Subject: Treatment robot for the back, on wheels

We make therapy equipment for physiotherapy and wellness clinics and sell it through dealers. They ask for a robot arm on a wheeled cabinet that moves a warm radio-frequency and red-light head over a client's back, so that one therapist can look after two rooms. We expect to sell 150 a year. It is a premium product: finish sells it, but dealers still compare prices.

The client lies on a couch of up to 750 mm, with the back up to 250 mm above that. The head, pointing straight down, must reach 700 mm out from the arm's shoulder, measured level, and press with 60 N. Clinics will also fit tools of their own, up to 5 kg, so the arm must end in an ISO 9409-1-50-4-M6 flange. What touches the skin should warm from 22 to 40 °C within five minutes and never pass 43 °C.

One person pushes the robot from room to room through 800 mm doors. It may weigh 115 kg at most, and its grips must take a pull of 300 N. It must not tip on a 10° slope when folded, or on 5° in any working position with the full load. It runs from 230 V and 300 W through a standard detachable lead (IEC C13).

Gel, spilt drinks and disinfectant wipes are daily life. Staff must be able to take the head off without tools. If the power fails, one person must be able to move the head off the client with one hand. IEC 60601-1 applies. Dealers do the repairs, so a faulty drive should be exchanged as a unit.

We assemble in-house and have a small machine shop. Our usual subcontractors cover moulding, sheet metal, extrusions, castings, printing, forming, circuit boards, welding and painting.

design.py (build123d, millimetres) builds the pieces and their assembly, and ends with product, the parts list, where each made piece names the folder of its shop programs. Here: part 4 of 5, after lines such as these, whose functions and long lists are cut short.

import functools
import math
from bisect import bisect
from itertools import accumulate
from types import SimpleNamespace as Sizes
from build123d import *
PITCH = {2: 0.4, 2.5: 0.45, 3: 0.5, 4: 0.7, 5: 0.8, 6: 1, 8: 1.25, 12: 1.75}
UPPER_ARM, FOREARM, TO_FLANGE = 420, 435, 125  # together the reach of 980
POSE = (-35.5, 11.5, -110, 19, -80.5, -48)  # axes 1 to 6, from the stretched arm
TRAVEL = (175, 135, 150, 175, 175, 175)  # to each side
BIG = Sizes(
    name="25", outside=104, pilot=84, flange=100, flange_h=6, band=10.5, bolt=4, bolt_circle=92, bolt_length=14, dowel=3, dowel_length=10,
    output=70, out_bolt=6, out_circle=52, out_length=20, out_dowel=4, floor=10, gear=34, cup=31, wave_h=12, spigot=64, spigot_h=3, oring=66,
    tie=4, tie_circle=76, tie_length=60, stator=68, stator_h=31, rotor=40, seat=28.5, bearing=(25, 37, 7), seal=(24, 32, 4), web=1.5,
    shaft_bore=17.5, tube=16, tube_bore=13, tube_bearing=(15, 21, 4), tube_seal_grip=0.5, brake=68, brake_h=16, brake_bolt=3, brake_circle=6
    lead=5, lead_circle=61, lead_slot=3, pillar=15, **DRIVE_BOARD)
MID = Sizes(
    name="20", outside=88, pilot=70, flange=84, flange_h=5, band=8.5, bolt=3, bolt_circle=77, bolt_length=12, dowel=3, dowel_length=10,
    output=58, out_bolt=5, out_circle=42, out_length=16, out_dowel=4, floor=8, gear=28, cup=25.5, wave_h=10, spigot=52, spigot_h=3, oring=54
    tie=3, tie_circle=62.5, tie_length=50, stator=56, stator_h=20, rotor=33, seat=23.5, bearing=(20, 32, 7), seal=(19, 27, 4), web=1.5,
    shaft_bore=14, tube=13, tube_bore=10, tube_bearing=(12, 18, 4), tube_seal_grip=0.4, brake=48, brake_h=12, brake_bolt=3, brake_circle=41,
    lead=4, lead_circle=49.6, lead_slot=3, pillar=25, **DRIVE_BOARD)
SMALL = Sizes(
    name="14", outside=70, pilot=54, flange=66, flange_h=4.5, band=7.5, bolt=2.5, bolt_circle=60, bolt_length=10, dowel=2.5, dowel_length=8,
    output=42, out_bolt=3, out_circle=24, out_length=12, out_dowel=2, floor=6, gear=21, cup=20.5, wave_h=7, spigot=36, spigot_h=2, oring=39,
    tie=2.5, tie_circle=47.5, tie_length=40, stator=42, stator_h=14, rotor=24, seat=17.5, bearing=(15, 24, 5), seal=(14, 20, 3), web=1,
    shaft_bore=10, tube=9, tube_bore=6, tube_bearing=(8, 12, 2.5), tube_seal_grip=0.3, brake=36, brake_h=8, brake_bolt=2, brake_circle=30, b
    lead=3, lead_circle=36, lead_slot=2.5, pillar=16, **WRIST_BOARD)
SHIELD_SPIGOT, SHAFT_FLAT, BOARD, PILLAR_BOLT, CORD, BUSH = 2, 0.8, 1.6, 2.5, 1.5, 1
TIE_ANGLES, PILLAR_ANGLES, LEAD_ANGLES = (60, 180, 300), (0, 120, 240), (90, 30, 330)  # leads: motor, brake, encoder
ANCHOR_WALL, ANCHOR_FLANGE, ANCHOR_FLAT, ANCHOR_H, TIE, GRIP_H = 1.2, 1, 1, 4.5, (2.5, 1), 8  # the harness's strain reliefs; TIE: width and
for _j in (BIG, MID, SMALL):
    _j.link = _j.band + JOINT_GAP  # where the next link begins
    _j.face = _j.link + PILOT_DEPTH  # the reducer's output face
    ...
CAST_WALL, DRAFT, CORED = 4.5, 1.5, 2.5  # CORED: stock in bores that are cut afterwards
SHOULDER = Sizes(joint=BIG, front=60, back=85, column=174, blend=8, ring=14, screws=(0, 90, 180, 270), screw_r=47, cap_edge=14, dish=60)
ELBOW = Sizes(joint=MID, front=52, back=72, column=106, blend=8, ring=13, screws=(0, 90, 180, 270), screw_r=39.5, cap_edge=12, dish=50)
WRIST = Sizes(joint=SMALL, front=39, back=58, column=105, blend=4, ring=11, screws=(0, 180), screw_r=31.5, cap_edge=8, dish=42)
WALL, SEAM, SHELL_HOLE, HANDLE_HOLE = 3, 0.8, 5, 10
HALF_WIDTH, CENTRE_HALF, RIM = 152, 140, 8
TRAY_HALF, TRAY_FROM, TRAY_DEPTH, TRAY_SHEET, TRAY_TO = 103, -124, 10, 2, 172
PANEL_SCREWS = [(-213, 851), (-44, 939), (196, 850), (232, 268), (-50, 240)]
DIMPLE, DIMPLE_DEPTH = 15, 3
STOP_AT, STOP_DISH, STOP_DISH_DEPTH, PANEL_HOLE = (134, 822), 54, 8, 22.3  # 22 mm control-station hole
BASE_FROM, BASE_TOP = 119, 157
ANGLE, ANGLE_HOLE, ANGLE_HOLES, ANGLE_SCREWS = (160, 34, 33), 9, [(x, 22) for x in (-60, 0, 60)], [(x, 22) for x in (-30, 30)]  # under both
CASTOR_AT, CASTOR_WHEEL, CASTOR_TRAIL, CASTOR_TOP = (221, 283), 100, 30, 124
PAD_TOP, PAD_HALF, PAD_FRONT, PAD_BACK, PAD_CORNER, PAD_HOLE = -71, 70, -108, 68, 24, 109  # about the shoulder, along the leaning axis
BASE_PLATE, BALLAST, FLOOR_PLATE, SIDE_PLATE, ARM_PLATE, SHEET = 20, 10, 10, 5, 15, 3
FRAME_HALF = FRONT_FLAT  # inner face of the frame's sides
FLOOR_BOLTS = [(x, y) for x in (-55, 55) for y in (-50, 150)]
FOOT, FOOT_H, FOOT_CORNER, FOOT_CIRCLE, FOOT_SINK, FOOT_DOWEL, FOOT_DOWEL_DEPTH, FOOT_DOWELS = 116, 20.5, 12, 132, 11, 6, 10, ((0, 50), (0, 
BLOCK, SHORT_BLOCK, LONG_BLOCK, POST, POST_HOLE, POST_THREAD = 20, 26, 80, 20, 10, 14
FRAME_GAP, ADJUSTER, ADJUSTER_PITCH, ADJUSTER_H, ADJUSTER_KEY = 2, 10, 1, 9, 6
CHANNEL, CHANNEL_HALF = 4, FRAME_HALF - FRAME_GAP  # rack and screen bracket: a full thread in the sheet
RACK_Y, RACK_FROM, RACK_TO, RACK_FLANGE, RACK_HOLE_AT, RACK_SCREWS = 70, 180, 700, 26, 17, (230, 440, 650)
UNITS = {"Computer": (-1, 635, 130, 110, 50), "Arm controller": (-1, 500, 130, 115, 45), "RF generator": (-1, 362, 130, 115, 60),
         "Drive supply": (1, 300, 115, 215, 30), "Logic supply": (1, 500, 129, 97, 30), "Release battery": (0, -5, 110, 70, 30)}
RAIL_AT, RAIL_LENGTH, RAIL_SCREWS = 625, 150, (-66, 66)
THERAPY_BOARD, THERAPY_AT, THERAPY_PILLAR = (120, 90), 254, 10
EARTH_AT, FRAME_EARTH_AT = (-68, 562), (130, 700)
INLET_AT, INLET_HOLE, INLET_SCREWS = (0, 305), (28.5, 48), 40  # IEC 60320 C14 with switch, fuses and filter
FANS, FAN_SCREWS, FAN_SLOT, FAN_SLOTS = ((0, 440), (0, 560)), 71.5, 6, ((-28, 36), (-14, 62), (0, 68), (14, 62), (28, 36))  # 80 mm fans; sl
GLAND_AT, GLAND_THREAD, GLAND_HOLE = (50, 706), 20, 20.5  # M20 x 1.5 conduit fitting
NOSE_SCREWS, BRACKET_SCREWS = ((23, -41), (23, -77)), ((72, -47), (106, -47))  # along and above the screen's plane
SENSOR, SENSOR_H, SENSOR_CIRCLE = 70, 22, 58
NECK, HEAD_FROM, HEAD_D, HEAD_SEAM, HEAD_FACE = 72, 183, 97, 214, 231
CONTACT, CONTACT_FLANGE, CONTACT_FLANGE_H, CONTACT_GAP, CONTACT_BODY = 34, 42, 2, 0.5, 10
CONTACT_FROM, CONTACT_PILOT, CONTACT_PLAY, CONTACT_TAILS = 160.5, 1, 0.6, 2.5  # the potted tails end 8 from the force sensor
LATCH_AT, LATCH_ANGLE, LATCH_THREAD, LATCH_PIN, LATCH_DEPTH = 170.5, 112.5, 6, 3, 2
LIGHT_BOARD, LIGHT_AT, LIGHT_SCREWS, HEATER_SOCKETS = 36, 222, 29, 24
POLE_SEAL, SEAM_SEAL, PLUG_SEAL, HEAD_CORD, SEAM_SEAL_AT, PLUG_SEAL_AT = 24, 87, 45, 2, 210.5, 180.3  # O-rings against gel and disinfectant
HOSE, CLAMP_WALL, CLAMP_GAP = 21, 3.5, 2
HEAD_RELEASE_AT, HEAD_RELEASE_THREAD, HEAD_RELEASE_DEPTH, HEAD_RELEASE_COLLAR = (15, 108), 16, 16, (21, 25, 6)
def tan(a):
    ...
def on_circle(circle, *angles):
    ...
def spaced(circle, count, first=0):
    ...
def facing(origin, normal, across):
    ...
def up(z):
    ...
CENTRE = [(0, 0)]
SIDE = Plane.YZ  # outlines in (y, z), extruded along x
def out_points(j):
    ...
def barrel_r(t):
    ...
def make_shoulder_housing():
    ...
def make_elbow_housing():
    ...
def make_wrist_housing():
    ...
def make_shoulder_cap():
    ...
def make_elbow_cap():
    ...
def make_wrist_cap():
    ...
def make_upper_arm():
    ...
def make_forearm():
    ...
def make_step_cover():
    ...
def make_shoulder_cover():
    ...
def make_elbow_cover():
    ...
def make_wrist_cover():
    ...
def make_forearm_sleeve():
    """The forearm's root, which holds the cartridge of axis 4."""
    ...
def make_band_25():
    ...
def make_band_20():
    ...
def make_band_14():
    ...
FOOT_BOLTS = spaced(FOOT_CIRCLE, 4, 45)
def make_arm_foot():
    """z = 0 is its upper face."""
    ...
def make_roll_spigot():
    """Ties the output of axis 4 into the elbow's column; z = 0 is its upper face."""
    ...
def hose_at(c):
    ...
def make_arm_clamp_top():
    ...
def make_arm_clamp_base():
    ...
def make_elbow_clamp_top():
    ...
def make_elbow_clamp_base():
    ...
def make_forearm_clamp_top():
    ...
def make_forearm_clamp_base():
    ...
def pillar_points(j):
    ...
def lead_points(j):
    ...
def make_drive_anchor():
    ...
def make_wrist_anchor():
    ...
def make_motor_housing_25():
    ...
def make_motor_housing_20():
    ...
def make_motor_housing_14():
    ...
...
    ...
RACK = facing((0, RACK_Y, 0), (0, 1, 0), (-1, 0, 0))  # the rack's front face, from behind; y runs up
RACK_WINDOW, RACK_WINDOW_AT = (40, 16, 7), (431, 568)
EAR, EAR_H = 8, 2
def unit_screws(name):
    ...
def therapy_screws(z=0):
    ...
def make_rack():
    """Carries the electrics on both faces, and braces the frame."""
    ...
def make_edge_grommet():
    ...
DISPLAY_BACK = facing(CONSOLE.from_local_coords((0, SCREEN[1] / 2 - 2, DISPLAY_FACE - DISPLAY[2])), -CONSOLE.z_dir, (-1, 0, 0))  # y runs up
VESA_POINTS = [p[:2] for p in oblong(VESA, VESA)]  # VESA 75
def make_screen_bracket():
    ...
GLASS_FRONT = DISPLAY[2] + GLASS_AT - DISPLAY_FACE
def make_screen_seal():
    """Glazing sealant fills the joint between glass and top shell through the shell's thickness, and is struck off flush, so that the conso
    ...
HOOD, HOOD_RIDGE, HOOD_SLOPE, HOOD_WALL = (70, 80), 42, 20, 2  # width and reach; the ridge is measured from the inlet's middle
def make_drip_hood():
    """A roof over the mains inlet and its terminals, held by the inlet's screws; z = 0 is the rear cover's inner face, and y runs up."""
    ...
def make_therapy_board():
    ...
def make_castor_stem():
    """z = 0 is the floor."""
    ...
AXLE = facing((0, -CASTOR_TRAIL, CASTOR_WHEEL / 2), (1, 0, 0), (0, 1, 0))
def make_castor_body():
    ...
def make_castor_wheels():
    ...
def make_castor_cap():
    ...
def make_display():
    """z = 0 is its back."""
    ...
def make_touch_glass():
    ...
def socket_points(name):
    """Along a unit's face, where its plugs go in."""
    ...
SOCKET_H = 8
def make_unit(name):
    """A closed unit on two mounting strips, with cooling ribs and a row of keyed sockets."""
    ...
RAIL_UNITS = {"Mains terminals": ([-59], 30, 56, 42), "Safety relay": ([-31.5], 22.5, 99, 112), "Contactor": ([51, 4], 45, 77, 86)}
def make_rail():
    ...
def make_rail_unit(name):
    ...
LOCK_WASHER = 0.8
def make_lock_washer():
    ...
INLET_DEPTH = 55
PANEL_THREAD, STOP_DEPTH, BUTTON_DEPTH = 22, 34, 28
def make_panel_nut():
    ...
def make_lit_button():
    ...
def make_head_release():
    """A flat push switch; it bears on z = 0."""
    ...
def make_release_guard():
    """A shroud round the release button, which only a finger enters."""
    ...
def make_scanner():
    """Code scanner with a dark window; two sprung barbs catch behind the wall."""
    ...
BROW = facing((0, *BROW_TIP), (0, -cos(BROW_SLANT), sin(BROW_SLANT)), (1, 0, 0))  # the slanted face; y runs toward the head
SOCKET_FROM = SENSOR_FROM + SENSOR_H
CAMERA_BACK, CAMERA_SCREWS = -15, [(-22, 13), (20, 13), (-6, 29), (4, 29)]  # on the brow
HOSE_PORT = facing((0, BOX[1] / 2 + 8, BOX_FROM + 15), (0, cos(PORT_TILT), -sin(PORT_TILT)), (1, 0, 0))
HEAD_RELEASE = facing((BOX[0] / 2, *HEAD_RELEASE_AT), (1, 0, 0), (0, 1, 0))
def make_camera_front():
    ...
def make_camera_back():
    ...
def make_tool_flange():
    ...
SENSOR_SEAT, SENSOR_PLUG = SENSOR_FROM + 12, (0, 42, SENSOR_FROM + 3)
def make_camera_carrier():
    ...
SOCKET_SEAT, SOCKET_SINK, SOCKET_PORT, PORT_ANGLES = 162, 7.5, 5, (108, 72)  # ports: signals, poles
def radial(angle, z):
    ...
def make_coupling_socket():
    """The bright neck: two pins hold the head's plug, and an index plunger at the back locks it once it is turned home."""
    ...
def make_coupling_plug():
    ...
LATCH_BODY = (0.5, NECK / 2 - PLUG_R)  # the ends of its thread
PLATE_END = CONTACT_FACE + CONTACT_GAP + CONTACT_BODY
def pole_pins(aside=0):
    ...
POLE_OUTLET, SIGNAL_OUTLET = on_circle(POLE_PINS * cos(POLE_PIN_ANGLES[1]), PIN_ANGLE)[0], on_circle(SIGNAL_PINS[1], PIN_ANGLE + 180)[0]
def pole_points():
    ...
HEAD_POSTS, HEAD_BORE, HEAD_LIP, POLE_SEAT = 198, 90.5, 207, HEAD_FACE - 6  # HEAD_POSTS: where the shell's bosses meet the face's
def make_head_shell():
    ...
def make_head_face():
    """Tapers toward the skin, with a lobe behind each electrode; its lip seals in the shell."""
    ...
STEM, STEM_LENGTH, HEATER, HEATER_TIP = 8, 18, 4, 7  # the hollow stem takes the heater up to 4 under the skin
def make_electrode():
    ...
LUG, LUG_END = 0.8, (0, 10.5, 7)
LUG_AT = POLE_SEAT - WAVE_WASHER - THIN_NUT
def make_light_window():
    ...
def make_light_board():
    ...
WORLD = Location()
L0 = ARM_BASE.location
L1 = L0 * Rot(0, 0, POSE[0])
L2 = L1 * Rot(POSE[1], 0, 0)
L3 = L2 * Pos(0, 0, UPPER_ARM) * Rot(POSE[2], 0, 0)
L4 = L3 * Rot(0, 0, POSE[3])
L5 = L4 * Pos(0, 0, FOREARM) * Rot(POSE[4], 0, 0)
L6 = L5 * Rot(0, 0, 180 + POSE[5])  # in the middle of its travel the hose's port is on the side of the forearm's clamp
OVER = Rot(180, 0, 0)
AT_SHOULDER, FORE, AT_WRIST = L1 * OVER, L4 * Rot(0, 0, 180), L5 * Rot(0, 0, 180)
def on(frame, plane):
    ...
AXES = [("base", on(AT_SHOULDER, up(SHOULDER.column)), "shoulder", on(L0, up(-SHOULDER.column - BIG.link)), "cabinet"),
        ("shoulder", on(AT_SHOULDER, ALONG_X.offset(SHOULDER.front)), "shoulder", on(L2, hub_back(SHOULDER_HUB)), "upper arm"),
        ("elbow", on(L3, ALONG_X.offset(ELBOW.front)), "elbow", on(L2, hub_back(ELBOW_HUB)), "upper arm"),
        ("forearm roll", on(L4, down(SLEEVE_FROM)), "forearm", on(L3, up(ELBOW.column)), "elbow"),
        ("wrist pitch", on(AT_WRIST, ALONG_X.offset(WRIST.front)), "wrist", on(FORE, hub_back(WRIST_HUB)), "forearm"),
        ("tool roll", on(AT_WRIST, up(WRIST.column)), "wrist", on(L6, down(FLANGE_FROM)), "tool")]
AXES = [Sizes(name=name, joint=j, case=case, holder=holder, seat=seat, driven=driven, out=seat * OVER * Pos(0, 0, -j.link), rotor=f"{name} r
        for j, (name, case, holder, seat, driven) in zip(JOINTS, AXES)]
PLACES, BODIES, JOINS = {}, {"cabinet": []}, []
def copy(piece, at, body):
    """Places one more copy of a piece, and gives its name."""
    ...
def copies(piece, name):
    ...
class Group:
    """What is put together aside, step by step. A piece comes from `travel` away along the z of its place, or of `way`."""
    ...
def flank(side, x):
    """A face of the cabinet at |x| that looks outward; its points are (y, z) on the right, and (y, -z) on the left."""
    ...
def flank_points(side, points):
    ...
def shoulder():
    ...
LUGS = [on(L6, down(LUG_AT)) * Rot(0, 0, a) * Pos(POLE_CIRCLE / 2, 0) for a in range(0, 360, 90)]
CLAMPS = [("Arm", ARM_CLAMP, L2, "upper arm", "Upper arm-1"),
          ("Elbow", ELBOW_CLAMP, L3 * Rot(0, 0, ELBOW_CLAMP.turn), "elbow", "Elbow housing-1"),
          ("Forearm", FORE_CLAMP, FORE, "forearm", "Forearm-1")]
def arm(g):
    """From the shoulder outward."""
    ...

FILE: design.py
def base(g):
    g.put("Base plate", up(CASTOR_TOP))
    for seat in ANGLE_SEATS:
        g.put("Base angle", seat, 10)
        g.screws("Cap screw", 8, 16, seat.offset(CHANNEL), ANGLE_SCREWS)
    for k, p in enumerate(CASTORS, 1):
        at, wheel = Pos(*p), f"wheel {k}"
        caps = [copy("Castor cap", on(at, AXLE) * turn, wheel) for turn in (WORLD, OVER)]
        g.step([copy("Castor stem", at, "cabinet"), copy("Castor body", at, f"castor {k}"), copy("Castor wheels", at, wheel), *caps], at, -20)
    g.put("Ballast plate", up(BALLAST_FROM), 10)
    g.put("Base cover", WORLD, 50)
    g.screws("Button screw", 4, 10, up(BASE_TOP), COVER_SCREWS)
    frame = Group("frame", "cabinet")
    floor = frame.put("Frame floor", up(FLOOR_FROM))
    right = frame.put("Frame side", SIDE.offset(FRAME_HALF), 20, weld=floor)
    plate = frame.put("Arm plate", MOUNT.offset(-ARM_PLATE), -10, way=SIDE)
    sides = [right, frame.put("Frame side", SIDE.offset(-FRAME_HALF - SIDE_PLATE), -20, weld=floor)]
    JOINS.extend([plate, side, "weld"] for side in sides)
    for side, plate_side in zip((1, -1), sides):
        frame.put("Handle post", flank(side, FRAME_HALF + SIDE_PLATE), 10, flank_points(side, HANDLE_HOLES), weld=plate_side)
    frame.put("Dowel 6x20", MOUNT.offset(-12), 15, FOOT_DOWELS, press=plate)
    g.add(frame, WORLD, 60)
    g.screws("Cap screw", 8, 35, up(FRAME_FROM), FLOOR_BOLTS)
    mount_unit(g, "Release battery")


def frame_earth(g):
    inside = flank(1, FRAME_HALF).location * Pos(*FRAME_EARTH_AT) * OVER
    g.put("Earth stud", flank(1, FRAME_HALF + SIDE_PLATE), 17, [FRAME_EARTH_AT])
    g.put("Lock washer", inside, 15)
    g.put("Nut M4", inside * Pos(0, 0, LOCK_WASHER), 15)


def on_washers(g, washer, thickness, kind, length, points, x):
    for side in (1, -1):
        g.put(washer, flank(side, x), HALF_WIDTH + 5 - x, flank_points(side, points))
        g.screws(kind, 4, length, flank(side, x + thickness), flank_points(side, points), HALF_WIDTH + length - x)


def between_sides(g, points):
    """Fixes what lies between the frame's sides, whatever their width; the play in the adjusters sets the seams."""
    for side in (1, -1):
        g.put("Adjuster", flank(side, CHANNEL_HALF), ADJUSTER_H + 1, flank_points(side, points))
    on_washers(g, "Wide washer", WIDE_WASHER, "Cap screw", 16, points, CHANNEL_HALF + ADJUSTER_H)


def shell(name, first, block_piece="Long block"):
    """A shell with the two pairs of blocks by which the frame holds it."""
    g = Group(name.lower(), "cabinet")
    g.shell = g.put(name, WORLD)
    for k in (first, first + 1):
        for side in (-1, 1):
            stalk = Group(f"block {k} {side}", "cabinet")
            body = stalk.put(block_piece, BLOCK_SEATS[k], 0, [(side * (CHANNEL_HALF - BLOCK / 2), 0)], glue=g.shell)
            stalk.put("Insert M4x8", flank(side, CHANNEL_HALF), 10, flank_points(side, [BLOCK_HOLES[k]]), press=body)
            g.add(stalk, BLOCK_SEATS[k], 10)
    return g


def rack_face(side, z=0):
    """The rack from the front (-1) or from behind (1), or the frame's floor (0)."""
    return facing((0, RACK_Y + CHANNEL * (side > 0), z), (0, side, 0), (-side, 0, 0)) if side else Plane((0, z, FRAME_FROM))


def mount_unit(g, name):
    side, z, *_ = UNITS[name]
    g.put(name, rack_face(side, z), 10)
    g.screws("Cap screw", 4, 6, rack_face(side).offset(EAR_H), unit_screws(name))

def rack():
    g = Group("rack", "cabinet")
    g.put("Rack", RACK)
    g.put("Edge grommet", RACK, 10, [(0, z) for z in RACK_WINDOW_AT])
    for name, (side, *_) in UNITS.items():
        if side:
            mount_unit(g, name)
    rail = g.put("Rail", rack_face(1, RAIL_AT), 10)
    g.screws("Cap screw", 4, 5, rack_face(1, RAIL_AT).offset(1), [(x, 0) for x in RAIL_SCREWS])
    for name, (places, *_) in RAIL_UNITS.items():
        g.put(name, rack_face(1, RAIL_AT), 10, [(x, 0) for x in places], snap=rail)
    g.screws("Pillar", 3, THERAPY_PILLAR, rack_face(-1), therapy_screws(THERAPY_AT))
    g.put("Therapy board", rack_face(-1, THERAPY_AT).offset(THERAPY_PILLAR), 10)
    g.screws("Cap screw", 3, 8, rack_face(-1).offset(THERAPY_PILLAR + BOARD), therapy_screws(THERAPY_AT))
    g.put("Earth stud", rack_face(-1), 17, [(-EARTH_AT[0], EARTH_AT[1])])
    g.put("Lock washer", rack_face(1), 15, [EARTH_AT])
    g.put("Nut M4", rack_face(1).offset(LOCK_WASHER), 15, [EARTH_AT])
    return g


def rear_cover():
    g, inside = shell("Rear cover", 4), BACK.offset(-WALL).location
    g.put("Mains inlet", BACK, 60, [INLET_AT])
    g.put("Drip hood", inside, -INLET_DEPTH, [INLET_AT])
    g.screws("Button screw", 3, 16, BACK.offset(3), inlet_screws())
    g.put("Lock nut M3", inside * Pos(0, 0, -HOOD_WALL) * OVER, 10, [(x, -z) for x, z in inlet_screws()])
    g.put("Fan", BACK.offset(-WALL - 25), -10, FANS)
    g.screws("Button screw", 4, 35, BACK, fan_screws())
    g.put("Lock nut M4", BACK.offset(-WALL - 25).location * OVER, 10, [(x, -z) for x, z in fan_screws()])
    g.put("Hose gland", BACK, 15, [GLAND_AT])
    g.put("Gland nut", inside * Pos(*GLAND_AT) * OVER, 10)
    return g


def nose():
    g = Group("nose", "cabinet")
    body = g.put("Nose", CONSOLE)
    g.put("Start button", NOSE_FACE, 30, [BUTTON_AT])
    g.put("Panel nut", NOSE_FACE.offset(-WALL).location * Pos(*BUTTON_AT) * OVER, 28)
    g.put("Scanner", NOSE_FACE, 25, [SCANNER_AT], snap=body)
    return g


STOP_SEAT = HALF_WIDTH - STOP_DISH_DEPTH


def side_panels(g):
    for side, name in ((1, "Right panel"), (-1, "Left panel")):
        outside, grip = flank(side, FRAME_HALF + SIDE_PLATE), facing((side * HANDLE.origin.X, HANDLE.origin.Y, HANDLE.origin.Z), (side, 0, 0), HANDLE.x_dir)
        g.screws("Pillar", 4, 55, outside, flank_points(side, PANEL_SCREWS))
        panel = Group(name.lower(), "cabinet")
        skin = panel.put(name, WORLD)
        panel.put("Filter mat", SIDE.offset(side * (HALF_WIDTH - WALL - MAT_SHEET / 2) - MAT_SHEET / 2), -15, way=outside, glue=skin)
        if side > 0:
            panel.put("Stop collar", SIDE.offset(STOP_SEAT), 10, [STOP_AT])
            panel.put("Stop button", SIDE.offset(STOP_SEAT + 1), 45, [STOP_AT])
        else:
            panel.put("Release guard", flank(side, STOP_SEAT), 10, flank_points(side, [STOP_AT]))
            panel.put("Release button", flank(side, STOP_SEAT + 1), 45, flank_points(side, [STOP_AT]))
        panel.put("Panel nut", flank(side, STOP_SEAT - WALL).location * Pos(*flank_points(side, [STOP_AT])[0]) * OVER, 38)
        g.add(panel, outside, 45)
        g.screws("Panel screw", 4, 10, flank(side, HALF_WIDTH - DIMPLE_DEPTH), flank_points(side, PANEL_SCREWS))
        g.put("Handle", grip, 12)
        g.put("Handle sleeve", grip, 30, HANDLE_POINTS)
        g.screws("Cap screw", 6, 25, grip.offset(HANDLE_SEAT + 1), HANDLE_POINTS)


def robot():
    g = Group("robot", "cabinet")
    base(g)
    screen = Group("screen", "cabinet")
    screen.put("Screen bracket", DISPLAY_BACK)
    screen.step([copy(name, DISPLAY_BACK, "cabinet") for name in ("Display", "Touch glass")], DISPLAY_BACK, -12)
    screen.screws("Cap screw", 4, 10, DISPLAY_BACK.offset(CHANNEL), VESA_POINTS)
    g.add(screen, CONSOLE, 40)
    between_sides(g, SCREEN_HOLES)
    top = shell("Top shell", 0, "Short block")
    top.put("Tray", WORLD, 20, glue=top.shell)
    top.put("Coaming", WORLD, 60, way=ARM_BASE, glue=top.shell)
    g.add(top, WORLD, 0, path=[CONSOLE.z_dir * 3, Vector(0, 0, 250)])
    between_sides(g, BLOCK_HOLES[:2])
    g.step([seal := copy("Screen seal", DISPLAY_BACK.offset(-GLASS_FRONT), "cabinet")], CONSOLE, 0, in_place="poured")
    JOINS.extend([seal, other, "glue"] for other in (top.shell, "Touch glass-1"))
    g.add(shoulder(), ARM_BASE, 140)
    g.screws("Cap screw", 8, 35, MOUNT.offset(-ARM_PLATE).location * OVER, FOOT_BOLTS)
    g.steps.append({"put": [copy("Front pad", WORLD, "cabinet")], "path": [DECK.z_dir * 9, DECK.y_dir * -70]})
    g.screws("Tapping screw", 4.2, 16, DECK.offset(-TRAY_DEPTH - WALL).location * OVER, [(x, -y) for x, y in PAD_SCREWS])
    g.put("Rear pad", WORLD, 60, way=PAD_REAR)
    g.put("Tapping screw 2.9x16", PAD_REAR.offset(PAD_TIE_SEAT), PAD_BACK + 10, PAD_TIES)
    g.put("Column wiper", L1, BIG.outside - PAD_TOP, body="shoulder", press="Shoulder housing-1")  # stretched over the bare housing
    g.add(rack(), RACK, 220)
    between_sides(g, RACK_HOLES)
    frame_earth(g)
    g.add(shell("Front shell", 2), RACK, -80)
    g.add(nose(), NOSE_FACE, 110)
    on_washers(g, "Washer M4", WASHER, "Button screw", 10, [on_console(*p) for p in NOSE_SCREWS], RIB_AT + RIB)
    g.add(rear_cover(), BACK, 90)
    between_sides(g, BLOCK_HOLES[2:])
    arm(g)
    side_panels(g)
    return g.steps


# ================================================================ cables
BEND = 3.25  # radius of a lead's bends, in diameters
HEAD_LEAD, POLE_LEAD, POLE_WIRE, SENSOR_LEAD, CAMERA_LEAD, HEATER_LEAD = 3.5, 3.5, 1.6, 2.5, 2, 1.6


def lead(d, *runs, finish="black PVC"):
    """A cable round corners. Each run is a body, a frame and corners in that frame."""
    corners = [(body, (at * Pos(*p)).position) for body, at, *points in runs for p in points]
    ways = [(b - a).normalized() for (_, a), (_, b) in zip(corners, corners[1:])]
    through = [[*corners[0], ways[0]]]
    for (body, p), u, v in zip(corners[1:], ways, ways[1:]):
        back = BEND * d * tan(u.get_angle(v) / 2)
        for point, way in ((p - u * back, u), (p + v * back, v)):
            if (point - through[-1][1]).length > 1.5:
                through.append([body, point, way])
    return {"d": d, "finish": finish, "through": [*through, [*corners[-1], ways[-1]]]}


def over_board(j, *points):
    """From heights above a drive board's top to the cartridge's frame."""
    return [(x, y, j.deck - BOARD - height) for x, y, height in points]


def backward(runs):
    return [(body, at, *points[::-1]) for body, at, *points in runs[::-1]]


def through_joint(axis):
    """From the anchor on the board, straight through the cable tube, to the grip in its mouth; the harness twists between these two."""
    j = axis.joint
    return [(axis.holder, axis.case, *over_board(j, (0, 0, ANCHOR_H), (0, 0, -BOARD))), (axis.driven, axis.case, (0, 0, j.face - 2))]


def fan_out(axis):
    """The harness's five cores, at rest, from the anchor to the poles of the terminal."""
    j = axis.joint
    (x, _, height), top = j.terminal, ANCHOR_H + BEND * j.core
    return [lead(j.core, (axis.holder, axis.case, *over_board(j, (*p, ANCHOR_H), (*p, top), (0.36 * x, 0.5 * y, top), (0.65 * x, y, height), (x, y, height))), finish=f"{colour} plastic")
            for p, y, colour in zip(on_circle(j.harness - j.core - 0.4, 324, 252, 180, 108, 36), (k * j.terminal_pitch for k in range(-2, 3)), ("red", "black", "orange", "white", "blue"))]


def joint_leads(axis):
    """Of motor, brake and encoders, to the sockets under the board."""
    j = axis.joint
    way, (_, brake, reader) = lead_points(j)[0], on_circle(j.plugs, *LEAD_ANGLES)
    runs = [(j.lead, (*way, j.iron - j.stator_h + 1), (*way, j.back - 3), (0, j.motor_circle / 2, j.deck)), (2, (*brake, j.reader), (*brake, j.deck)), (2, (*reader, j.reader - 1.5), (*reader, j.deck))]
    return [lead(d, (axis.holder, axis.case, *points)) for d, *points in runs]


def beside_motor(t):
    """How far toward the column the harness lies, in the gap between a barrel and its motor."""
    return math.sqrt(((t.joint.pilot / 2 - 0.5 + barrel_r(t) - CAST_WALL) / 2) ** 2 - t.joint.socket[1] ** 2)


def under_cap(axis, t):
    """Out of the socket, in a loop over the board, and past its rim."""
    j = axis.joint
    (_, y, height), far, high = j.socket, -0.33 * j.board, 3.5 * j.harness
    return [(axis.holder, axis.case, *over_board(j, j.socket, (far, y, height + 2), (far, -y, high), (beside_motor(t), -y, high)))]


def across_housing(column, barrel, at, t):
    """From the board in a housing's column, beside the motor in its barrel, to the board under the cap."""
    j, (x, y, height) = t.joint, t.joint.socket
    return lead(j.harness, (column.holder, column.case, *over_board(j, j.socket, (x - 0.25 * j.board, y, height))), (column.holder, at, (-0.5 * j.board, y, beside_motor(t))), *backward(under_cap(barrel, t)))


def unit_socket(name, k, aside=0):
    side, z, _, _, depth = UNITS[name]
    x, y = socket_points(name)[k]
    return rack_face(side, z).from_local_coords((x + aside, y, depth + SOCKET_H))


def terminal(name, k, aside, end):
    """A screw terminal at the lower (-1) or upper (1) end of a unit on the rail."""
    places, _, height, depth = RAIL_UNITS[name]
    return rack_face(1, RAIL_AT).from_local_coords((places[k] + aside, end * (height / 2 - 7), depth - 14))


THERAPY_SOCKETS = {"supply": (-43, 38), "stop": (-31, 38), "bus": (-17, 38), "generator": (3, 38), "head": (-20, -38), "RF": (51, 4), "poles": (51, -16)}


def therapy_socket(name):
    return rack_face(-1, THERAPY_AT).from_local_coords((*THERAPY_SOCKETS[name], THERAPY_PILLAR + BOARD))


def lane(p, y):
    return p.X, y, p.Z


def wire(d, start, y, *more, finish="black PVC"):
    """In the cabinet: out of a socket to the lane at y, then on by the corners given."""
    return lead(d, ("cabinet", WORLD, start, lane(start, y), *more), finish=finish)


def jumper(d, start, y, end, finish="black PVC"):
    return wire(d, start, y, lane(end, y), end, finish=finish)


def crossing(d, start, rear, window, x, front, end):
    """From the rear of the rack, through one of its windows, to the front."""
    z = RACK_WINDOW_AT[window]
    return wire(d, start, rear, (x, rear, z), (x, front, z), lane(end, front), end)


IN_HOSE = {"head": (-4, 0), "poles": (4, 0), "sensor": (0, -2), "depth": (2, 4), "thermal": (-2, 4), "release": (5, 3.4)}  # where the leads lie in the glands


def cabinet_leads():
    mains, relay, first, second = (functools.partial(terminal, name, k) for name, (places, *_) in RAIL_UNITS.items() for k in range(len(places)))
    computer, controller, generator, drive_supply, logic, battery = (functools.partial(unit_socket, name) for name in UNITS)
    at = lambda plane, p, z: plane.from_local_coords((*p, z))
    stop, release = Vector(STOP_SEAT + 1 - STOP_DEPTH, *STOP_AT), Vector(BUTTON_DEPTH - STOP_SEAT - 1, *STOP_AT)
    fans = [at(BACK, (x + 34, z - 28), -WALL - 25) for x, z in FANS]

    in_gland = lambda name: at(BACK, [a + b for a, b in zip(GLAND_AT, IN_HOSE[name])], 8)
    to_head = in_gland("release")

    def to_hose(name, d, start, y, x):
        end = in_gland(name)
        return wire(d, start, y, (x, y, end.Z + 12), lane(end, 200), end)

    def from_release(rise, y, *more):
        return lead(2, ("cabinet", WORLD, release + (0, 0, rise), release + (14, 0, rise), (release.X + 14, y, 735), (-60, y, 735), *more))

    return [jumper(6, at(BACK, INLET_AT, -INLET_DEPTH), 180, mains(-4, -1)),
            jumper(2.5, mains(-11, -1), 122, at(rack_face(1), (EARTH_AT[0] + 3, EARTH_AT[1]), LOCK_WASHER + 3.2), "#7a9a1e PVC"),
            wire(2.5, mains(-11, 1), FRAME_EARTH_AT[0], (55, *FRAME_EARTH_AT), (FRAME_HALF - 11, *FRAME_EARTH_AT), finish="#7a9a1e PVC"),
            jumper(5, mains(4, -1), 150, drive_supply(0)), jumper(5, mains(11, -1), 136, logic(0)),
            jumper(4, drive_supply(4), 170, first(12, -1)), jumper(4, first(12, 1), 178, second(12, -1)),
            crossing(4, second(12, 1), 198, 1, -7, -8, controller(0, -3)), crossing(4, second(0, 1), 206, 0, -7, -20, generator(0)),
            jumper(3, logic(1), 196, relay(-8, -1)), jumper(2, relay(4, 1), 195, second(-12, 1)), jumper(2, relay(8, 1), 202, first(-12, 1)),
            jumper(2, drive_supply(3), 186, relay(3, -1)), crossing(2, relay(-1, 1), 226, 1, -13, -16, controller(0, 4)),
            lead(3, ("cabinet", WORLD, stop, stop - (13, 0, 0), (stop.X - 13, 212, 630), (50, 212, 630), lane(relay(-3, -1), 212), relay(-3, -1))),
            crossing(3, relay(-6, 1), 220, 1, 7, -34, therapy_socket("stop")), crossing(2, relay(8, -1), 190, 1, 13, -10, controller(4, 4)),
            crossing(3, logic(2, -4), 130, 0, 0, -4, controller(1, -4)), crossing(3, logic(3, -4), 140, 1, 0, -6, computer(0)),
            crossing(3, logic(3, 4), 148, 0, 7, -27, therapy_socket("supply")),
            wire(2, logic(2, 4), 124, (13, 124, RACK_WINDOW_AT[0]), (13, battery(3).Y, RACK_WINDOW_AT[0]), battery(3) + (0, 0, 30), battery(3)),
            from_release(3, -58, battery(0) + (0, 0, 30), battery(0)), from_release(-3, -44, lane(controller(1, 4), -44), controller(1, 4)),
            lead(2, ("cabinet", WORLD, release + (0, 5, 0), release + (14, 5, 0), (release.X + 14, 212, 630), (-60, 212, 630), (-60, 212, to_head.Z), lane(to_head, 240), to_head)),
            *(jumper(1.5, logic(4, 6 * k - 4.5 + 3 * pole), 222 + 6 * k + 3 * pole, fan + (0, 0, 3 * pole), finish)
              for k, fan in enumerate(fans) for pole, finish in enumerate(("red PVC", "black PVC"))),
            jumper(4, computer(1), -14, controller(3, -4), "blue PVC"), jumper(3, controller(4, -4), -40, therapy_socket("bus")),
            jumper(3, generator(2), -14, therapy_socket("generator")), jumper(POLE_LEAD, generator(4), -16, therapy_socket("RF")),
            wire(5, computer(2), -62, (0, -62, 760), at(DISPLAY_BACK, (0, 0), 55), at(DISPLAY_BACK, (0, 0), 7)),
            wire(3, computer(3, -4), -70, (10, -70, 765), at(NOSE_FACE, BUTTON_AT, -90), at(NOSE_FACE, BUTTON_AT, -BUTTON_DEPTH)),
            wire(3, computer(3, 4), -78, (-50, -78, 765), at(NOSE_FACE, SCANNER_AT, -90), at(NOSE_FACE, SCANNER_AT, -22)),
            to_hose("head", HEAD_LEAD, therapy_socket("head"), -50, -54), to_hose("poles", POLE_LEAD, therapy_socket("poles"), -66, -66), to_hose("sensor", SENSOR_LEAD, controller(3, 4), -36, -50),
            to_hose("depth", CAMERA_LEAD, computer(4, -2), -28, -46), to_hose("thermal", CAMERA_LEAD, computer(4, 2), -28, -42),
            lead(BIG.harness, ("cabinet", WORLD, controller(2), lane(controller(2), -22), (0, -22, 725)), ("cabinet", L0, (0, 0, -262)), *backward(through_joint(AXES[0])))]


def arm_leads():
    base, shoulder, elbow, roll, pitch, tool = AXES
    return [*(c for axis in AXES for c in joint_leads(axis)), *(c for axis in AXES[:-1] for c in fan_out(axis)),
            across_housing(base, shoulder, AT_SHOULDER, SHOULDER),
            lead(BIG.harness, *through_joint(shoulder), ("upper arm", L2, (108, 0, 0), (98, 0, UPPER_ARM)), *backward(through_joint(elbow))),
            lead(MID.harness, *under_cap(elbow, ELBOW), ("elbow", L3, (-20, MID.socket[1], beside_motor(ELBOW)), (0, 0, 64)), *backward(through_joint(roll))),
            lead(SMALL.harness, ("forearm", roll.case, *over_board(MID, MID.socket, (-22, *MID.socket[1:]))),
                 ("forearm", FORE, (35, 0, 256), (54, 0, 310), (62, 0, 360), (69, 0, FOREARM)), *backward(through_joint(pitch))),
            across_housing(tool, pitch, AT_WRIST, WRIST)]


def tool_leads():
    port = lambda name: ("tool", on(L6, HOSE_PORT), (*IN_HOSE[name], 8), (*IN_HOSE[name], -22))
    notch = lambda angle: ("tool", on(L6, radial(angle, SOCKET_FROM + SOCKET_PORT / 2)), (0, 0, 46), (0, 0, CONTACT / 2))
    tails = lambda outlet: ("tool", L6, (*outlet, CONTACT_FROM - CONTACT_TAILS))
    return [lead(HEAD_LEAD, port("head"), ("tool", L6, (-4, 43, 98), (-11.6, 43.5, 120)), notch(PORT_ANGLES[0]), tails(SIGNAL_OUTLET)),
            lead(POLE_LEAD, port("poles"), ("tool", L6, (4, 43, 98), (11.6, 43.5, 120)), notch(PORT_ANGLES[1]), tails(POLE_OUTLET)),
            lead(SENSOR_LEAD, port("sensor"), ("tool", L6, SENSOR_PLUG)),
            lead(2, port("release"), ("tool", L6, (38, 32, 84)), ("tool", on(L6, HEAD_RELEASE), (0, -5, -25), (0, -5, -HEAD_RELEASE_DEPTH))),
            lead(CAMERA_LEAD, port("depth"), ("tool", L6, (9, 39.5, 92), (36, 28, 106), (43, 0, 112), (37, -36, 116)), ("tool", on(L6, BROW), (34, 30, -11), (18, 30, -9), (18, 20.5, -9))),
            lead(CAMERA_LEAD, port("thermal"), ("tool", L6, (-9, 39.5, 92), (-36, 28, 106), (-43, 0, 112), (-37, -36, 116)), ("tool", on(L6, BROW), (-34, 29, -9), (-10, 29, -9)))]


def head_leads():
    """From the contact plate to the light board and to the poles, of which opposite ones are alike; from the board to the heaters."""
    board, stem, levels = LIGHT_AT - BOARD, HEAD_FACE - STEM_LENGTH, [HEAD_POSTS + k * POLE_WIRE for k in (0, 0, 1, 2)]  # the two long wires cross
    return [lead(HEAD_LEAD, ("tool", L6, (*SIGNAL_OUTLET, PLATE_END), (*SIGNAL_OUTLET, board - 15), (0, 0, board - 5), (0, 0, board))),
            *(lead(POLE_WIRE, ("tool", L6, (*p, PLATE_END), (*p, z)), ("tool", lug, (*LUG_END[:2], LUG_AT - z), LUG_END)) for p, lug, z in zip(pole_pins(6) + pole_pins(-6), LUGS, levels)),
            *(lead(HEATER_LEAD, ("tool", L6, (*p, stem), (*p, stem - 9), (*q, stem - 9), (*q, board))) for p, q in zip(pole_points(), spaced(HEATER_SOCKETS, 4)))]


# The hose's free bights, between its glands and clamps: body, frame, points.
BIGHTS = [[("cabinet", WORLD, (-28, 383, 745), (32, 409, 779), (122, 400, 796), (180, 374, 849)), ("upper arm", L2, (102, 166, -39), (136, 72, 20), (158, 12, 88), (136, -37, 150))],
          [("upper arm", L2, (62, -100, 305), (-10, -124, 365)), ("elbow", L3, (-92, -33, -48), (-62, -61, -5))],
          [("forearm", FORE, (48, 47, 171), (47, 51, 243))],
          [("forearm", FORE, (62, 54, 387)), ("wrist", FORE, (101, 48, 492), (105, 7, 516))]]


def hose():
    clamps = [(body, at * Pos(*hose_at(c), c.z), -c.width / 2, c.width / 2) for _, c, at, body, _ in CLAMPS]
    held = [("cabinet", BACK.location * Pos(*GLAND_AT), 8, 22), *clamps, ("tool", on(L6, HOSE_PORT) * OVER, -22, -8)]
    through = []
    for (body, at, *ends), bight in zip(held, [*BIGHTS, []]):
        through += [[body, (at * Pos(0, 0, z)).position, at.z_axis.direction] for z in ends]
        through += [[body, (at * Pos(*p)).position, None] for body, at, *points in bight for p in points]
    for a, b, c in zip(through, through[1:], through[2:]):
        u, v = b[1] - a[1], c[1] - b[1]
        b[2] = b[2] or (u.normalized() * v.length + v.normalized() * u.length).normalized()
    return {"d": HOSE, "finish": "#9a9896 plastic", "through": through}


# ================================================================ what each piece is
WHITE, PURPLE, GREY, BLACK, FRAME_PAINT = "#f2f0f0 paint", "#8a5fb8 paint", "#77757a plastic", "black plastic", "#c8cacc paint"
ALUMINIUM, STEEL = "aluminium 6061-T6", "mild steel S235"
SIZES = [j.name for j in (BIG, MID, SMALL)]
MADE = [("ABS", WHITE, "Top shell", "Right panel", "Left panel", "Front shell", "Rear cover", "Base cover"),
        ("ABS", "#3c4046 plastic", "Tray"),
        ("ABS", "white plastic", "Short block", "Long block"),
        ("felt", "#9c9ea2 felt", "Filter mat"),
        ("PA12", WHITE, "Nose", "Camera front", "Camera back", "Head shell", "Head face"),
        ("PA12", PURPLE, "Handle", "Shoulder cap", "Elbow cap", "Wrist cap", "Shoulder cover", "Elbow cover", "Wrist cover", "Step cover"),
        ("PA12", "black paint", "Front pad", "Rear pad", "Coaming"),
        ("PA12", "white plastic", "Drive anchor", "Wrist anchor", "Drip hood"),
        ("PA12", GREY, *(f"{link} clamp {half}" for link, *_ in CLAMPS for half in ("top", "base"))),
        (STEEL, FRAME_PAINT, "Base plate", "Ballast plate", "Frame floor", "Frame side", "Arm plate", "Handle post"),
        (STEEL, "zinc steel", "Rack", "Screen bracket", "Base angle"),
        ("aluminium A356", WHITE, "Shoulder housing", "Elbow housing", "Wrist housing", "Upper arm", "Forearm"),
        (ALUMINIUM, WHITE, "Forearm sleeve", "Band 14"),
        (ALUMINIUM, "chrome", "Band 25", "Band 20"),
        (ALUMINIUM, "aluminium", "Arm foot", "Roll spigot", "Tool flange", "Coupling socket", "Coupling plug"),
        (ALUMINIUM, "aluminium", *(f"{piece} {size}" for piece in ("Motor housing", "End shield", "Cable tube") for size in SIZES)),
        ("aluminium 5052-H32", "aluminium", "Camera carrier"),
        ("alloy steel 42CrMo4", "steel", *(f"Rotor shaft {size}" for size in SIZES)),
        ("stainless steel 316", "blackened steel", "Electrode"),
        ("acrylic", "#ff2a14 clear", "Light window"),
        ("FR4", "green", "Drive board", "Wrist board", "Therapy board", "Light board")]
# Per size: bearing, the motor's watts, rated and peak torque at the joint, the brake's torque, and grams of stator, magnets, reducer and brake.
# Rated is the motor's 1.5, 0.7 or 0.18 N m x 100 x 0.8, within the gear's limit on average torque (140, 64, 14); peak is the gear's.
RATINGS = {"25": ("6805", 400, 120, 204, 1.7, 400, 130, 1400, 300), "20": ("6804", 220, 56, 107, 0.8, 175, 55, 820, 115), "14": ("6802", 60, 14, 36, 0.25, 70, 18, 430, 45)}
SPEEDS, RATIO = (150, 150, 150, 180, 180, 180), 100
STANDARDS = {"Cap screw": "ISO4762", "Button screw": "ISO7380", "Panel screw": "ISO7380", "Sunk screw": "ISO10642", "Tapping screw": "TAPPING", "Dowel": "ISO2338", "Nut": "ISO4032",
             "Lock nut": "ISO10511", "Washer": "ISO7089", "Wave washer": "DIN137", "Thin nut": "ISO4035", "Insert": "INSERT", "Clinch nut": "CLINCH"}


def threads(points, d, start, end, male=False, pitch=None):
    return [{"male": male, "d": d, "pitch": pitch or PITCH[d], "from": [*p, start], "to": [*p, end]} for p in points]


def unit(name, finish, grams, threads=(), **more):
    return {"bought": name, "finish": finish, "grams": grams, **({"threads": threads} if threads else {}), **more}


def joint_units(j):
    bearing, watts, _, _, holds, stator, magnets, gear, brake = RATINGS[j.name]
    reducer, stopper = f"strain wave reducer size {j.name}, {RATIO}:1, hollow, with crossed roller bearing", f"spring-applied brake 48 V 5 W, {holds} N m"
    motor, (out, tie) = f"frameless brushless motor {j.stator} mm, 48 V {watts} W", thread_depths(j)
    thin, thin_grams = "thin ball bearing {} x {} x {}, shielded".format(*j.tube_bearing), {"25": 3.6, "20": 3, "14": 1}[j.name]
    # Both rings of the rotor's front bearing are pressed, which takes up more than the normal clearance: it is C3, and the rear one is the same part.
    ball, ball_grams = "ball bearing {}-2Z/C3, {} x {} x {}".format(bearing, *j.bearing), {"25": 22, "20": 18, "14": 7}[j.name]
    units = {"Stator": unit(motor, "copper", stator),
             "Magnet ring": unit(motor, "blackened steel", magnets),
             "Reducer case": unit(reducer, "steel", round(0.5 * gear), threads(on_circle(j.tie_circle, *TIE_ANGLES), j.tie, -j.gear, tie - j.gear)),
             "Reducer output": unit(reducer, "steel", round(0.4 * gear), threads(out_points(j), j.out_bolt, j.face, j.face - out)),
             "Wave generator": unit(reducer, "steel", round(0.1 * gear)),
             "Brake body": unit(stopper, "blackened steel", round(0.85 * brake), threads(pillar_points(j) if j.on_brake else [], PILLAR_BOLT, j.reader, j.reader + BRAKE_THREAD)),
             "Brake disc": unit(stopper, "steel", round(0.15 * brake)),
             "Tube inner ring": unit(thin, "steel", round(0.3 * thin_grams, 1)), "Tube outer ring": unit(thin, "steel", round(0.7 * thin_grams, 1)),
             "Lead grip": unit(f"slit strain relief bush {j.harness} x {j.tube_bore} x {GRIP_H}", "black rubber", round(j.tube_bore ** 2 / 150, 1), material="rubber NBR"),
             "Encoder reader": unit(f"dual magnetic encoder reader {j.encoder} mm with opposed heads, 3.3 V 0.25 W", BLACK, j.encoder ** 2 // 160),
             "Motor encoder ring": unit(f"magnetic encoder ring {j.encoder - 6} mm, 17 bit, press-on hub with bore 0/-0.01", "blackened steel", j.encoder ** 2 // 120),
             "Output encoder ring": unit(f"magnetic encoder ring {j.encoder - 8} mm, 19 bit absolute, press-on hub with bore 0/-0.01", "blackened steel", j.encoder ** 2 // 160),
             "Inner ring": unit(ball, "steel", round(0.3 * ball_grams, 1)), "Outer ring": unit(ball, "steel", round(0.7 * ball_grams, 1)),
             "Wave spring": unit(f"bearing preload wave spring {j.bearing[1]} mm, free height {j.web + 1}", "steel", 1, material="spring steel"),
             "Lip seal": unit("radial lip seal {} x {} x {}".format(*j.seal), "black rubber", 2, material="rubber NBR"),
             "Lead bush": unit(f"insulating cable bush {j.lead} x {j.lead + BUSH}", "black rubber", 0.1, material="rubber NBR"),
             "Tube seal": unit(f"axial lip seal for a {j.tube} mm shaft, free height 2.4", "black rubber", 0.3, material="rubber NBR"),
             "O-ring": {"bought": f"ORING {j.oring}x{CORD}"}}
    return {f"{name} {j.name}": entry for name, entry in units.items()}


def bought_units():
    castor, screen = "twin-wheel castor 100 mm with brake, M12 stem", "touch monitor 10.1 inch, 12 V 6 W"
    return {"Castor stem": unit(castor, "zinc steel", 70, threads(CENTRE, 12, CASTOR_TOP, CASTOR_TOP + 18, True)),
            "Castor body": unit(castor, GREY, 200), "Castor wheels": unit(castor, "#2e3140 rubber", 250), "Castor cap": unit(castor, "white plastic", 10),
            "Display": unit(screen, "#6f55a8 plastic", 650, threads(VESA_POINTS, 4, 0, -8)), "Touch glass": unit(screen, "#2c2c4c glass", 50),
            "Computer": unit("fanless embedded computer 24 V 25 W", "dark grey paint", 900),
            "Arm controller": unit("six-axis arm controller 24 V 8 W, with 48 V bus, brake chopper and three terminated CAN ports", "dark grey paint", 700),
            "RF generator": unit("RF generator 470 kHz, 48 V 80 W, floating BF output, power set and metered over terminated CAN, with enable input", "aluminium", 1000),
            "Release battery": unit("NiMH back-up battery unit with charger and fuse, input 24 V 3 W, output 48 V 1 A", "dark grey paint", 400),
            "Drive supply": unit("medical power supply 230 V to 48 V 7.3 A", "aluminium", 800), "Logic supply": unit("medical power supply 230 V to 24 V 4.5 A", "aluminium", 350),
            "Rail": unit("top-hat rail 35 x 7.5", "zinc steel", 50), "Mains terminals": unit("rail terminal block, L N PE, 250 V 16 A", GREY, 60),
            "Safety relay": unit("two-channel safety relay 24 V 2 W", "yellow plastic", 200), "Contactor": unit("DC contactor 25 A with mirror contact, coil 24 V 3 W", GREY, 380),
            "Mains inlet": unit("IEC C14 inlet 250 V 4 A with two-pole switch, fuses, filter and insulating boot", BLACK, 110),
            "Fan": unit("fan 80 mm 24 V 2 W", BLACK, 85),
            "Hose gland": unit("conduit gland M20 for 21 mm hose", "#9a9896 plastic", 15, threads(CENTRE, GLAND_THREAD, 0, -11, True, 1.5)),
            "Gland nut": unit("lock nut M20 x 1.5", "#9a9896 plastic", 3, threads(CENTRE, GLAND_THREAD, 0, 5, pitch=1.5)),
            "Stop button": unit("emergency stop switch 22 mm, two opening contacts, 24 V 3 A", "#c0181e plastic", 45, threads(CENTRE, PANEL_THREAD, 0, -12, True, 1)),
            "Stop collar": unit("emergency stop collar 22 mm", "#c8962a plastic", 3),
            "Start button": unit("push switch 22 mm with white LED ring, 24 V", "white plastic", 30, threads(CENTRE, PANEL_THREAD, 0, -14, True, 1)),
            "Release button": unit("hold-to-run push switch 22 mm, 48 V 2 A", "#1e5ac0 plastic", 30, threads(CENTRE, PANEL_THREAD, 0, -14, True, 1)),
            "Release guard": unit("protective shroud for a 22 mm push button", "#1e5ac0 plastic", 5),
            "Head release button": unit("flat hold-to-run push switch 16 mm, 16 deep, 48 V 1 A", "#1e5ac0 plastic", 12, threads(CENTRE, HEAD_RELEASE_THREAD, 0, -14, True, 1)),
            "Head release nut": unit("panel nut M16 x 1", "zinc steel", 3, threads(CENTRE, HEAD_RELEASE_THREAD, 0, 3, pitch=1)),
            "Panel nut": unit("panel nut M22 x 1", "zinc steel", 6, threads(CENTRE, PANEL_THREAD, 0, 4, pitch=1)),
            "Scanner": unit("snap-in code scanner 5 V 1 W", BLACK, 40),
            "Earth stud": {"bought": "ISO4762 M4x16"}, "Lock washer": unit("toothed lock washer DIN 6798 M4", "zinc steel", 0.2, material="spring steel"),
            **dict.fromkeys(("Drive cable tie", "Wrist cable tie"), unit("cable tie 2.5 x 100", BLACK, 0.1, material="PA6", flexible=True)),
            "Hub grommet": unit("cable grommet 12 x 14", "black rubber", 0.3, material="rubber NBR"),
            "Screen seal": unit("polyurethane glazing sealant", "black rubber", 3, material="rubber PU"),
            "Column wiper": unit("V-ring axial lip seal for a 104 mm shaft, free bore 101, free height 5.5", "black rubber", 7, material="rubber NBR"), "Wide washer": unit("thick washer DIN 7349 M4", "zinc steel", 1.2),
            "Adjuster": unit("hollow lock screw M10 x 1 x 9 with locking patch", "zinc steel", 3, threads(CENTRE, ADJUSTER, ADJUSTER_H, 0, True, ADJUSTER_PITCH)),
            "Edge grommet": unit("oblong cable grommet 40 x 16, for 4 mm sheet", "black rubber", 2, material="rubber NBR"),
            "Handle sleeve": unit("flanged compression limiter M6 x 15", "brass", 3, material="brass C360"),
            "Force sensor": unit("six-axis force sensor 200 N, 24 V 1 W, terminated CAN", "aluminium", 260, threads(spaced(SENSOR_CIRCLE, 4), 4, SOCKET_FROM, SOCKET_FROM - 10)),
            "Depth camera": unit("depth camera 640 x 400, 5 V 2 W", BLACK, 25, threads(CAMERA_SCREWS[:2], 2, CAMERA_BACK, CAMERA_BACK + 6)),
            "Thermal camera": unit("thermal camera 5 V 0.5 W", BLACK, 8, threads(CAMERA_SCREWS[2:], 2, CAMERA_BACK, CAMERA_BACK + 6)),
            "Head latch": unit("index plunger M6 with a 3 mm pin, pull knob and locking patch, stroke 3.5, 3 to 12 N", "stainless steel", 6, threads(CENTRE, LATCH_THREAD, *LATCH_BODY[::-1], True)),
            "Pole heater": unit("PTC heater 4 x 25, 24 V 3 W, self-limiting at 50 C, with thermistor, in an insulating ceramic sleeve", "white plastic", 1.5),
            "Pole lug": unit("ring terminal M8, angled", "zinc steel", 1, material="brass C360"),
            "Pole seal": {"bought": f"ORING {POLE_SEAL}x{HEAD_CORD}"}, "Seam seal": {"bought": f"ORING {SEAM_SEAL}x{HEAD_CORD}"}, "Plug seal": {"bought": f"ORING {PLUG_SEAL}x{CORD}"},
            "Contact block": unit("sprung contact connector, 9 + 2 poles, 3 A, potted, 4 kV", BLACK, 16), "Contact plate": unit("pad contact connector, 9 + 2 poles, 3 A, potted, 4 kV", BLACK, 16)}

def pieces():
    out = {name: {"folder": name.lower().replace(" ", "_"), "material": material, "finish": finish} for material, finish, *names in MADE for name in names}
    out |= bought_units() | joint_units(BIG) | joint_units(MID) | joint_units(SMALL)
    for name in PLACES:
        kind, _, size = name.rpartition(" ")
        if kind in STANDARDS:
            out[name] = {"bought": f"{STANDARDS[kind]} {size}", **({"finish": WHITE} if kind == "Panel screw" else {"finish": "blackened steel"} if "screw" in kind else {})}
        elif kind == "Pillar":
            d, length = map(float, size[1:].split("x"))
            across, stud, deep = PILLARS[d]
            out[name] = unit(f"hexagon spacer {size}, male and female", "brass", round(across ** 2 * length / 150, 1), threads(CENTRE, d, 0, -stud, True) + threads(CENTRE, d, length, length - deep))
    return out


def hinge(name, parent, body, at, axis, **more):
    return {"name": name, "type": "hinge", "on": parent, "moves": body, "at": at, "axis": axis, **more}


def joints():
    links, out = ["cabinet", "shoulder", "upper arm", "elbow", "forearm", "wrist", "tool"], []
    lines = [L1.z_axis, L2.x_axis, L3.x_axis, L4.z_axis, L5.x_axis, L6.z_axis]
    for axis, parent, body, line, now, travel in zip(AXES, links, links[1:], lines, POSE, TRAVEL):
        out += [hinge(axis.name, parent, body, line.position, line.direction, range=[-travel - now, travel - now]), hinge(axis.rotor, axis.holder, axis.rotor, axis.case.position, line.direction)]
        axis.ratio = RATIO if axis.holder == body else -RATIO
    for k, p in enumerate(CASTORS, 1):
        out += [hinge(f"castor {k}", "cabinet", f"castor {k}", (*p, CASTOR_TOP), (0, 0, 1)), hinge(f"wheel {k}", f"castor {k}", f"wheel {k}", AXLE.origin + (*p, 0), (1, 0, 0))]
    return out


def pose(seconds, *angles):
    return {"move": {axis.name: angle - now for axis, angle, now in zip(AXES, angles, POSE)}, "seconds": seconds}


if __name__ == "__main__":
    order = robot()
    assembly = Compound(children=[
        *copies(make_top_shell(), "Top shell"),  # Top shell
        *copies(make_right_panel(), "Right panel"),  # Right panel
        *copies(make_left_panel(), "Left panel"),  # Left panel
        *copies(make_front_shell(), "Front shell"),  # Front shell
        *copies(make_rear_cover(), "Rear cover"),  # Rear cover
        *copies(make_base_cover(), "Base cover"),  # Base cover
        *copies(make_nose(), "Nose"),  # Nose
        *copies(make_tray(), "Tray"),  # Tray
        *copies(make_short_block(), "Short block"),  # Short block
        *copies(make_long_block(), "Long block"),  # Long block
        *copies(make_filter_mat(), "Filter mat"),  # Filter mat
        *copies(make_camera_front(), "Camera front"),  # Camera front
        *copies(make_camera_back(), "Camera back"),  # Camera back
        *copies(make_head_shell(), "Head shell"),  # Head shell
        *copies(make_head_face(), "Head face"),  # Head face
        *copies(make_handle(), "Handle"),  # Handle
        *copies(make_shoulder_cap(), "Shoulder cap"),  # Shoulder cap
        *copies(make_elbow_cap(), "Elbow cap"),  # Elbow cap
        *copies(make_wrist_cap(), "Wrist cap"),  # Wrist cap
        *copies(make_shoulder_cover(), "Shoulder cover"),  # Shoulder cover
        *copies(make_elbow_cover(), "Elbow cover"),  # Elbow cover
        *copies(make_wrist_cover(), "Wrist cover"),  # Wrist cover
        *copies(make_step_cover(), "Step cover"),  # Step cover
        *copies(make_front_pad(), "Front pad"),  # Front pad
        *copies(make_rear_pad(), "Rear pad"),  # Rear pad
        *copies(make_coaming(), "Coaming"),  # Coaming
        *copies(make_drip_hood(), "Drip hood"),  # Drip hood
        *copies(make_drive_anchor(), "Drive anchor"),  # Drive anchor
        *copies(make_wrist_anchor(), "Wrist anchor"),  # Wrist anchor
        *copies(make_arm_clamp_top(), "Arm clamp top"),  # Arm clamp top
        *copies(make_arm_clamp_base(), "Arm clamp base"),  # Arm clamp base
        *copies(make_elbow_clamp_top(), "Elbow clamp top"),  # Elbow clamp top
        *copies(make_elbow_clamp_base(), "Elbow clamp base"),  # Elbow clamp base
        *copies(make_forearm_clamp_top(), "Forearm clamp top"),  # Forearm clamp top
        *copies(make_forearm_clamp_base(), "Forearm clamp base"),  # Forearm clamp base
        *copies(make_base_plate(), "Base plate"),  # Base plate
        *copies(make_ballast_plate(), "Ballast plate"),  # Ballast plate
        *copies(make_base_angle(), "Base angle"),  # Base angle
        *copies(make_frame_floor(), "Frame floor"),  # Frame floor
        *copies(make_frame_side(), "Frame side"),  # Frame side
        *copies(make_arm_plate(), "Arm plate"),  # Arm plate
        *copies(make_handle_post(), "Handle post"),  # Handle post
        *copies(make_rack(), "Rack"),  # Rack
        *copies(make_screen_bracket(), "Screen bracket"),  # Screen bracket
        *copies(make_shoulder_housing(), "Shoulder housing"),  # Shoulder housing
        *copies(make_elbow_housing(), "Elbow housing"),  # Elbow housing
        *copies(make_wrist_housing(), "Wrist housing"),  # Wrist housing
        *copies(make_upper_arm(), "Upper arm"),  # Upper arm
        *copies(make_forearm(), "Forearm"),  # Forearm
        *copies(make_forearm_sleeve(), "Forearm sleeve"),  # Forearm sleeve
        *copies(make_band_14(), "Band 14"),  # Band 14
        *copies(make_band_25(), "Band 25"),  # Band 25
        *copies(make_band_20(), "Band 20"),  # Band 20
        *copies(make_arm_foot(), "Arm foot"),  # Arm foot
        *copies(make_roll_spigot(), "Roll spigot"),  # Roll spigot
        *copies(make_tool_flange(), "Tool flange"),  # Tool flange
        *copies(make_coupling_socket(), "Coupling socket"),  # Coupling socket
        *copies(make_coupling_plug(), "Coupling plug"),  # Coupling plug
        *copies(make_motor_housing_25(), "Motor housing 25"),  # Motor housing 25
        *copies(make_motor_housing_20(), "Motor housing 20"),  # Motor housing 20
        *copies(make_motor_housing_14(), "Motor housing 14"),  # Motor housing 14
        *copies(make_end_shield_25(), "End shield 25"),  # End shield 25
        *copies(make_end_shield_20(), "End shield 20"),  # End shield 20
        *copies(make_end_shield_14(), "End shield 14"),  # End shield 14
        *copies(make_cable_tube_25(), "Cable tube 25"),  # Cable tube 25
        *copies(make_cable_tube_20(), "Cable tube 20"),  # Cable tube 20
        *copies(make_cable_tube_14(), "Cable tube 14"),  # Cable tube 14
        *copies(make_camera_carrier(), "Camera carrier"),  # Camera carrier
        *copies(make_rotor_shaft_25(), "Rotor shaft 25"),  # Rotor shaft 25
        *copies(make_rotor_shaft_20(), "Rotor shaft 20"),  # Rotor shaft 20
        *copies(make_rotor_shaft_14(), "Rotor shaft 14"),  # Rotor shaft 14
        *copies(make_electrode(), "Electrode"),  # Electrode
        *copies(make_light_window(), "Light window"),  # Light window
        *copies(make_drive_board(), "Drive board"),  # Drive board
        *copies(make_wrist_board(), "Wrist board"),  # Wrist board
        *copies(make_therapy_board(), "Therapy board"),  # Therapy board
        *copies(make_light_board(), "Light board"),  # Light board
        *copies(make_castor_cap(), "Castor cap"),  # Castor cap
        *copies(make_castor_stem(), "Castor stem"),  # Castor stem
        *copies(make_castor_body(), "Castor body"),  # Castor body
        *copies(make_castor_wheels(), "Castor wheels"),  # Castor wheels
        *copies(make_display(), "Display"),  # Display
        *copies(make_touch_glass(), "Touch glass"),  # Touch glass
        *copies(make_screen_seal(), "Screen seal"),  # Screen seal
        *copies(make_edge_grommet(), "Edge grommet"),  # Edge grommet
        *copies(make_unit("Computer"), "Computer"),  # Computer
        *copies(make_unit("Arm controller"), "Arm controller"),  # Arm controller
        *copies(make_unit("RF generator"), "RF generator"),  # RF generator
        *copies(make_unit("Drive supply"), "Drive supply"),  # Drive supply
        *copies(make_unit("Logic supply"), "Logic supply"),  # Logic supply
        *copies(make_unit("Release battery"), "Release battery"),  # Release battery
        *copies(make_rail(), "Rail"),  # Rail
        *copies(make_rail_unit("Mains terminals"), "Mains terminals"),  # Mains terminals
        *copies(make_rail_unit("Safety relay"), "Safety relay"),  # Safety relay
        *copies(make_rail_unit("Contactor"), "Contactor"),  # Contactor
        *copies(make_cap_screw(4, 16), "Earth stud"),  # Earth stud
        *copies(make_lock_washer(), "Lock washer"),  # Lock washer
        *copies(make_nut(4, 7, 3.2), "Nut M4"),  # Nut M4
        *copies(make_lit_button(), "Start button"),  # Start button
        *copies(make_lit_button(), "Release button"),  # Release button
        *copies(make_release_guard(), "Release guard"),  # Release guard
        *copies(make_head_release(), "Head release button"),  # Head release button
        *copies(make_nut(HEAD_RELEASE_THREAD, 19, 3), "Head release nut"),  # Head release nut
        *copies(make_panel_nut(), "Panel nut"),  # Panel nut
        *copies(make_scanner(), "Scanner"),  # Scanner
        *copies(ring(4.3, 9, 0, WASHER), "Washer M4"),  # Washer M4
        *copies(ring(4.3, 12, 0, WIDE_WASHER), "Wide washer"),  # Wide washer
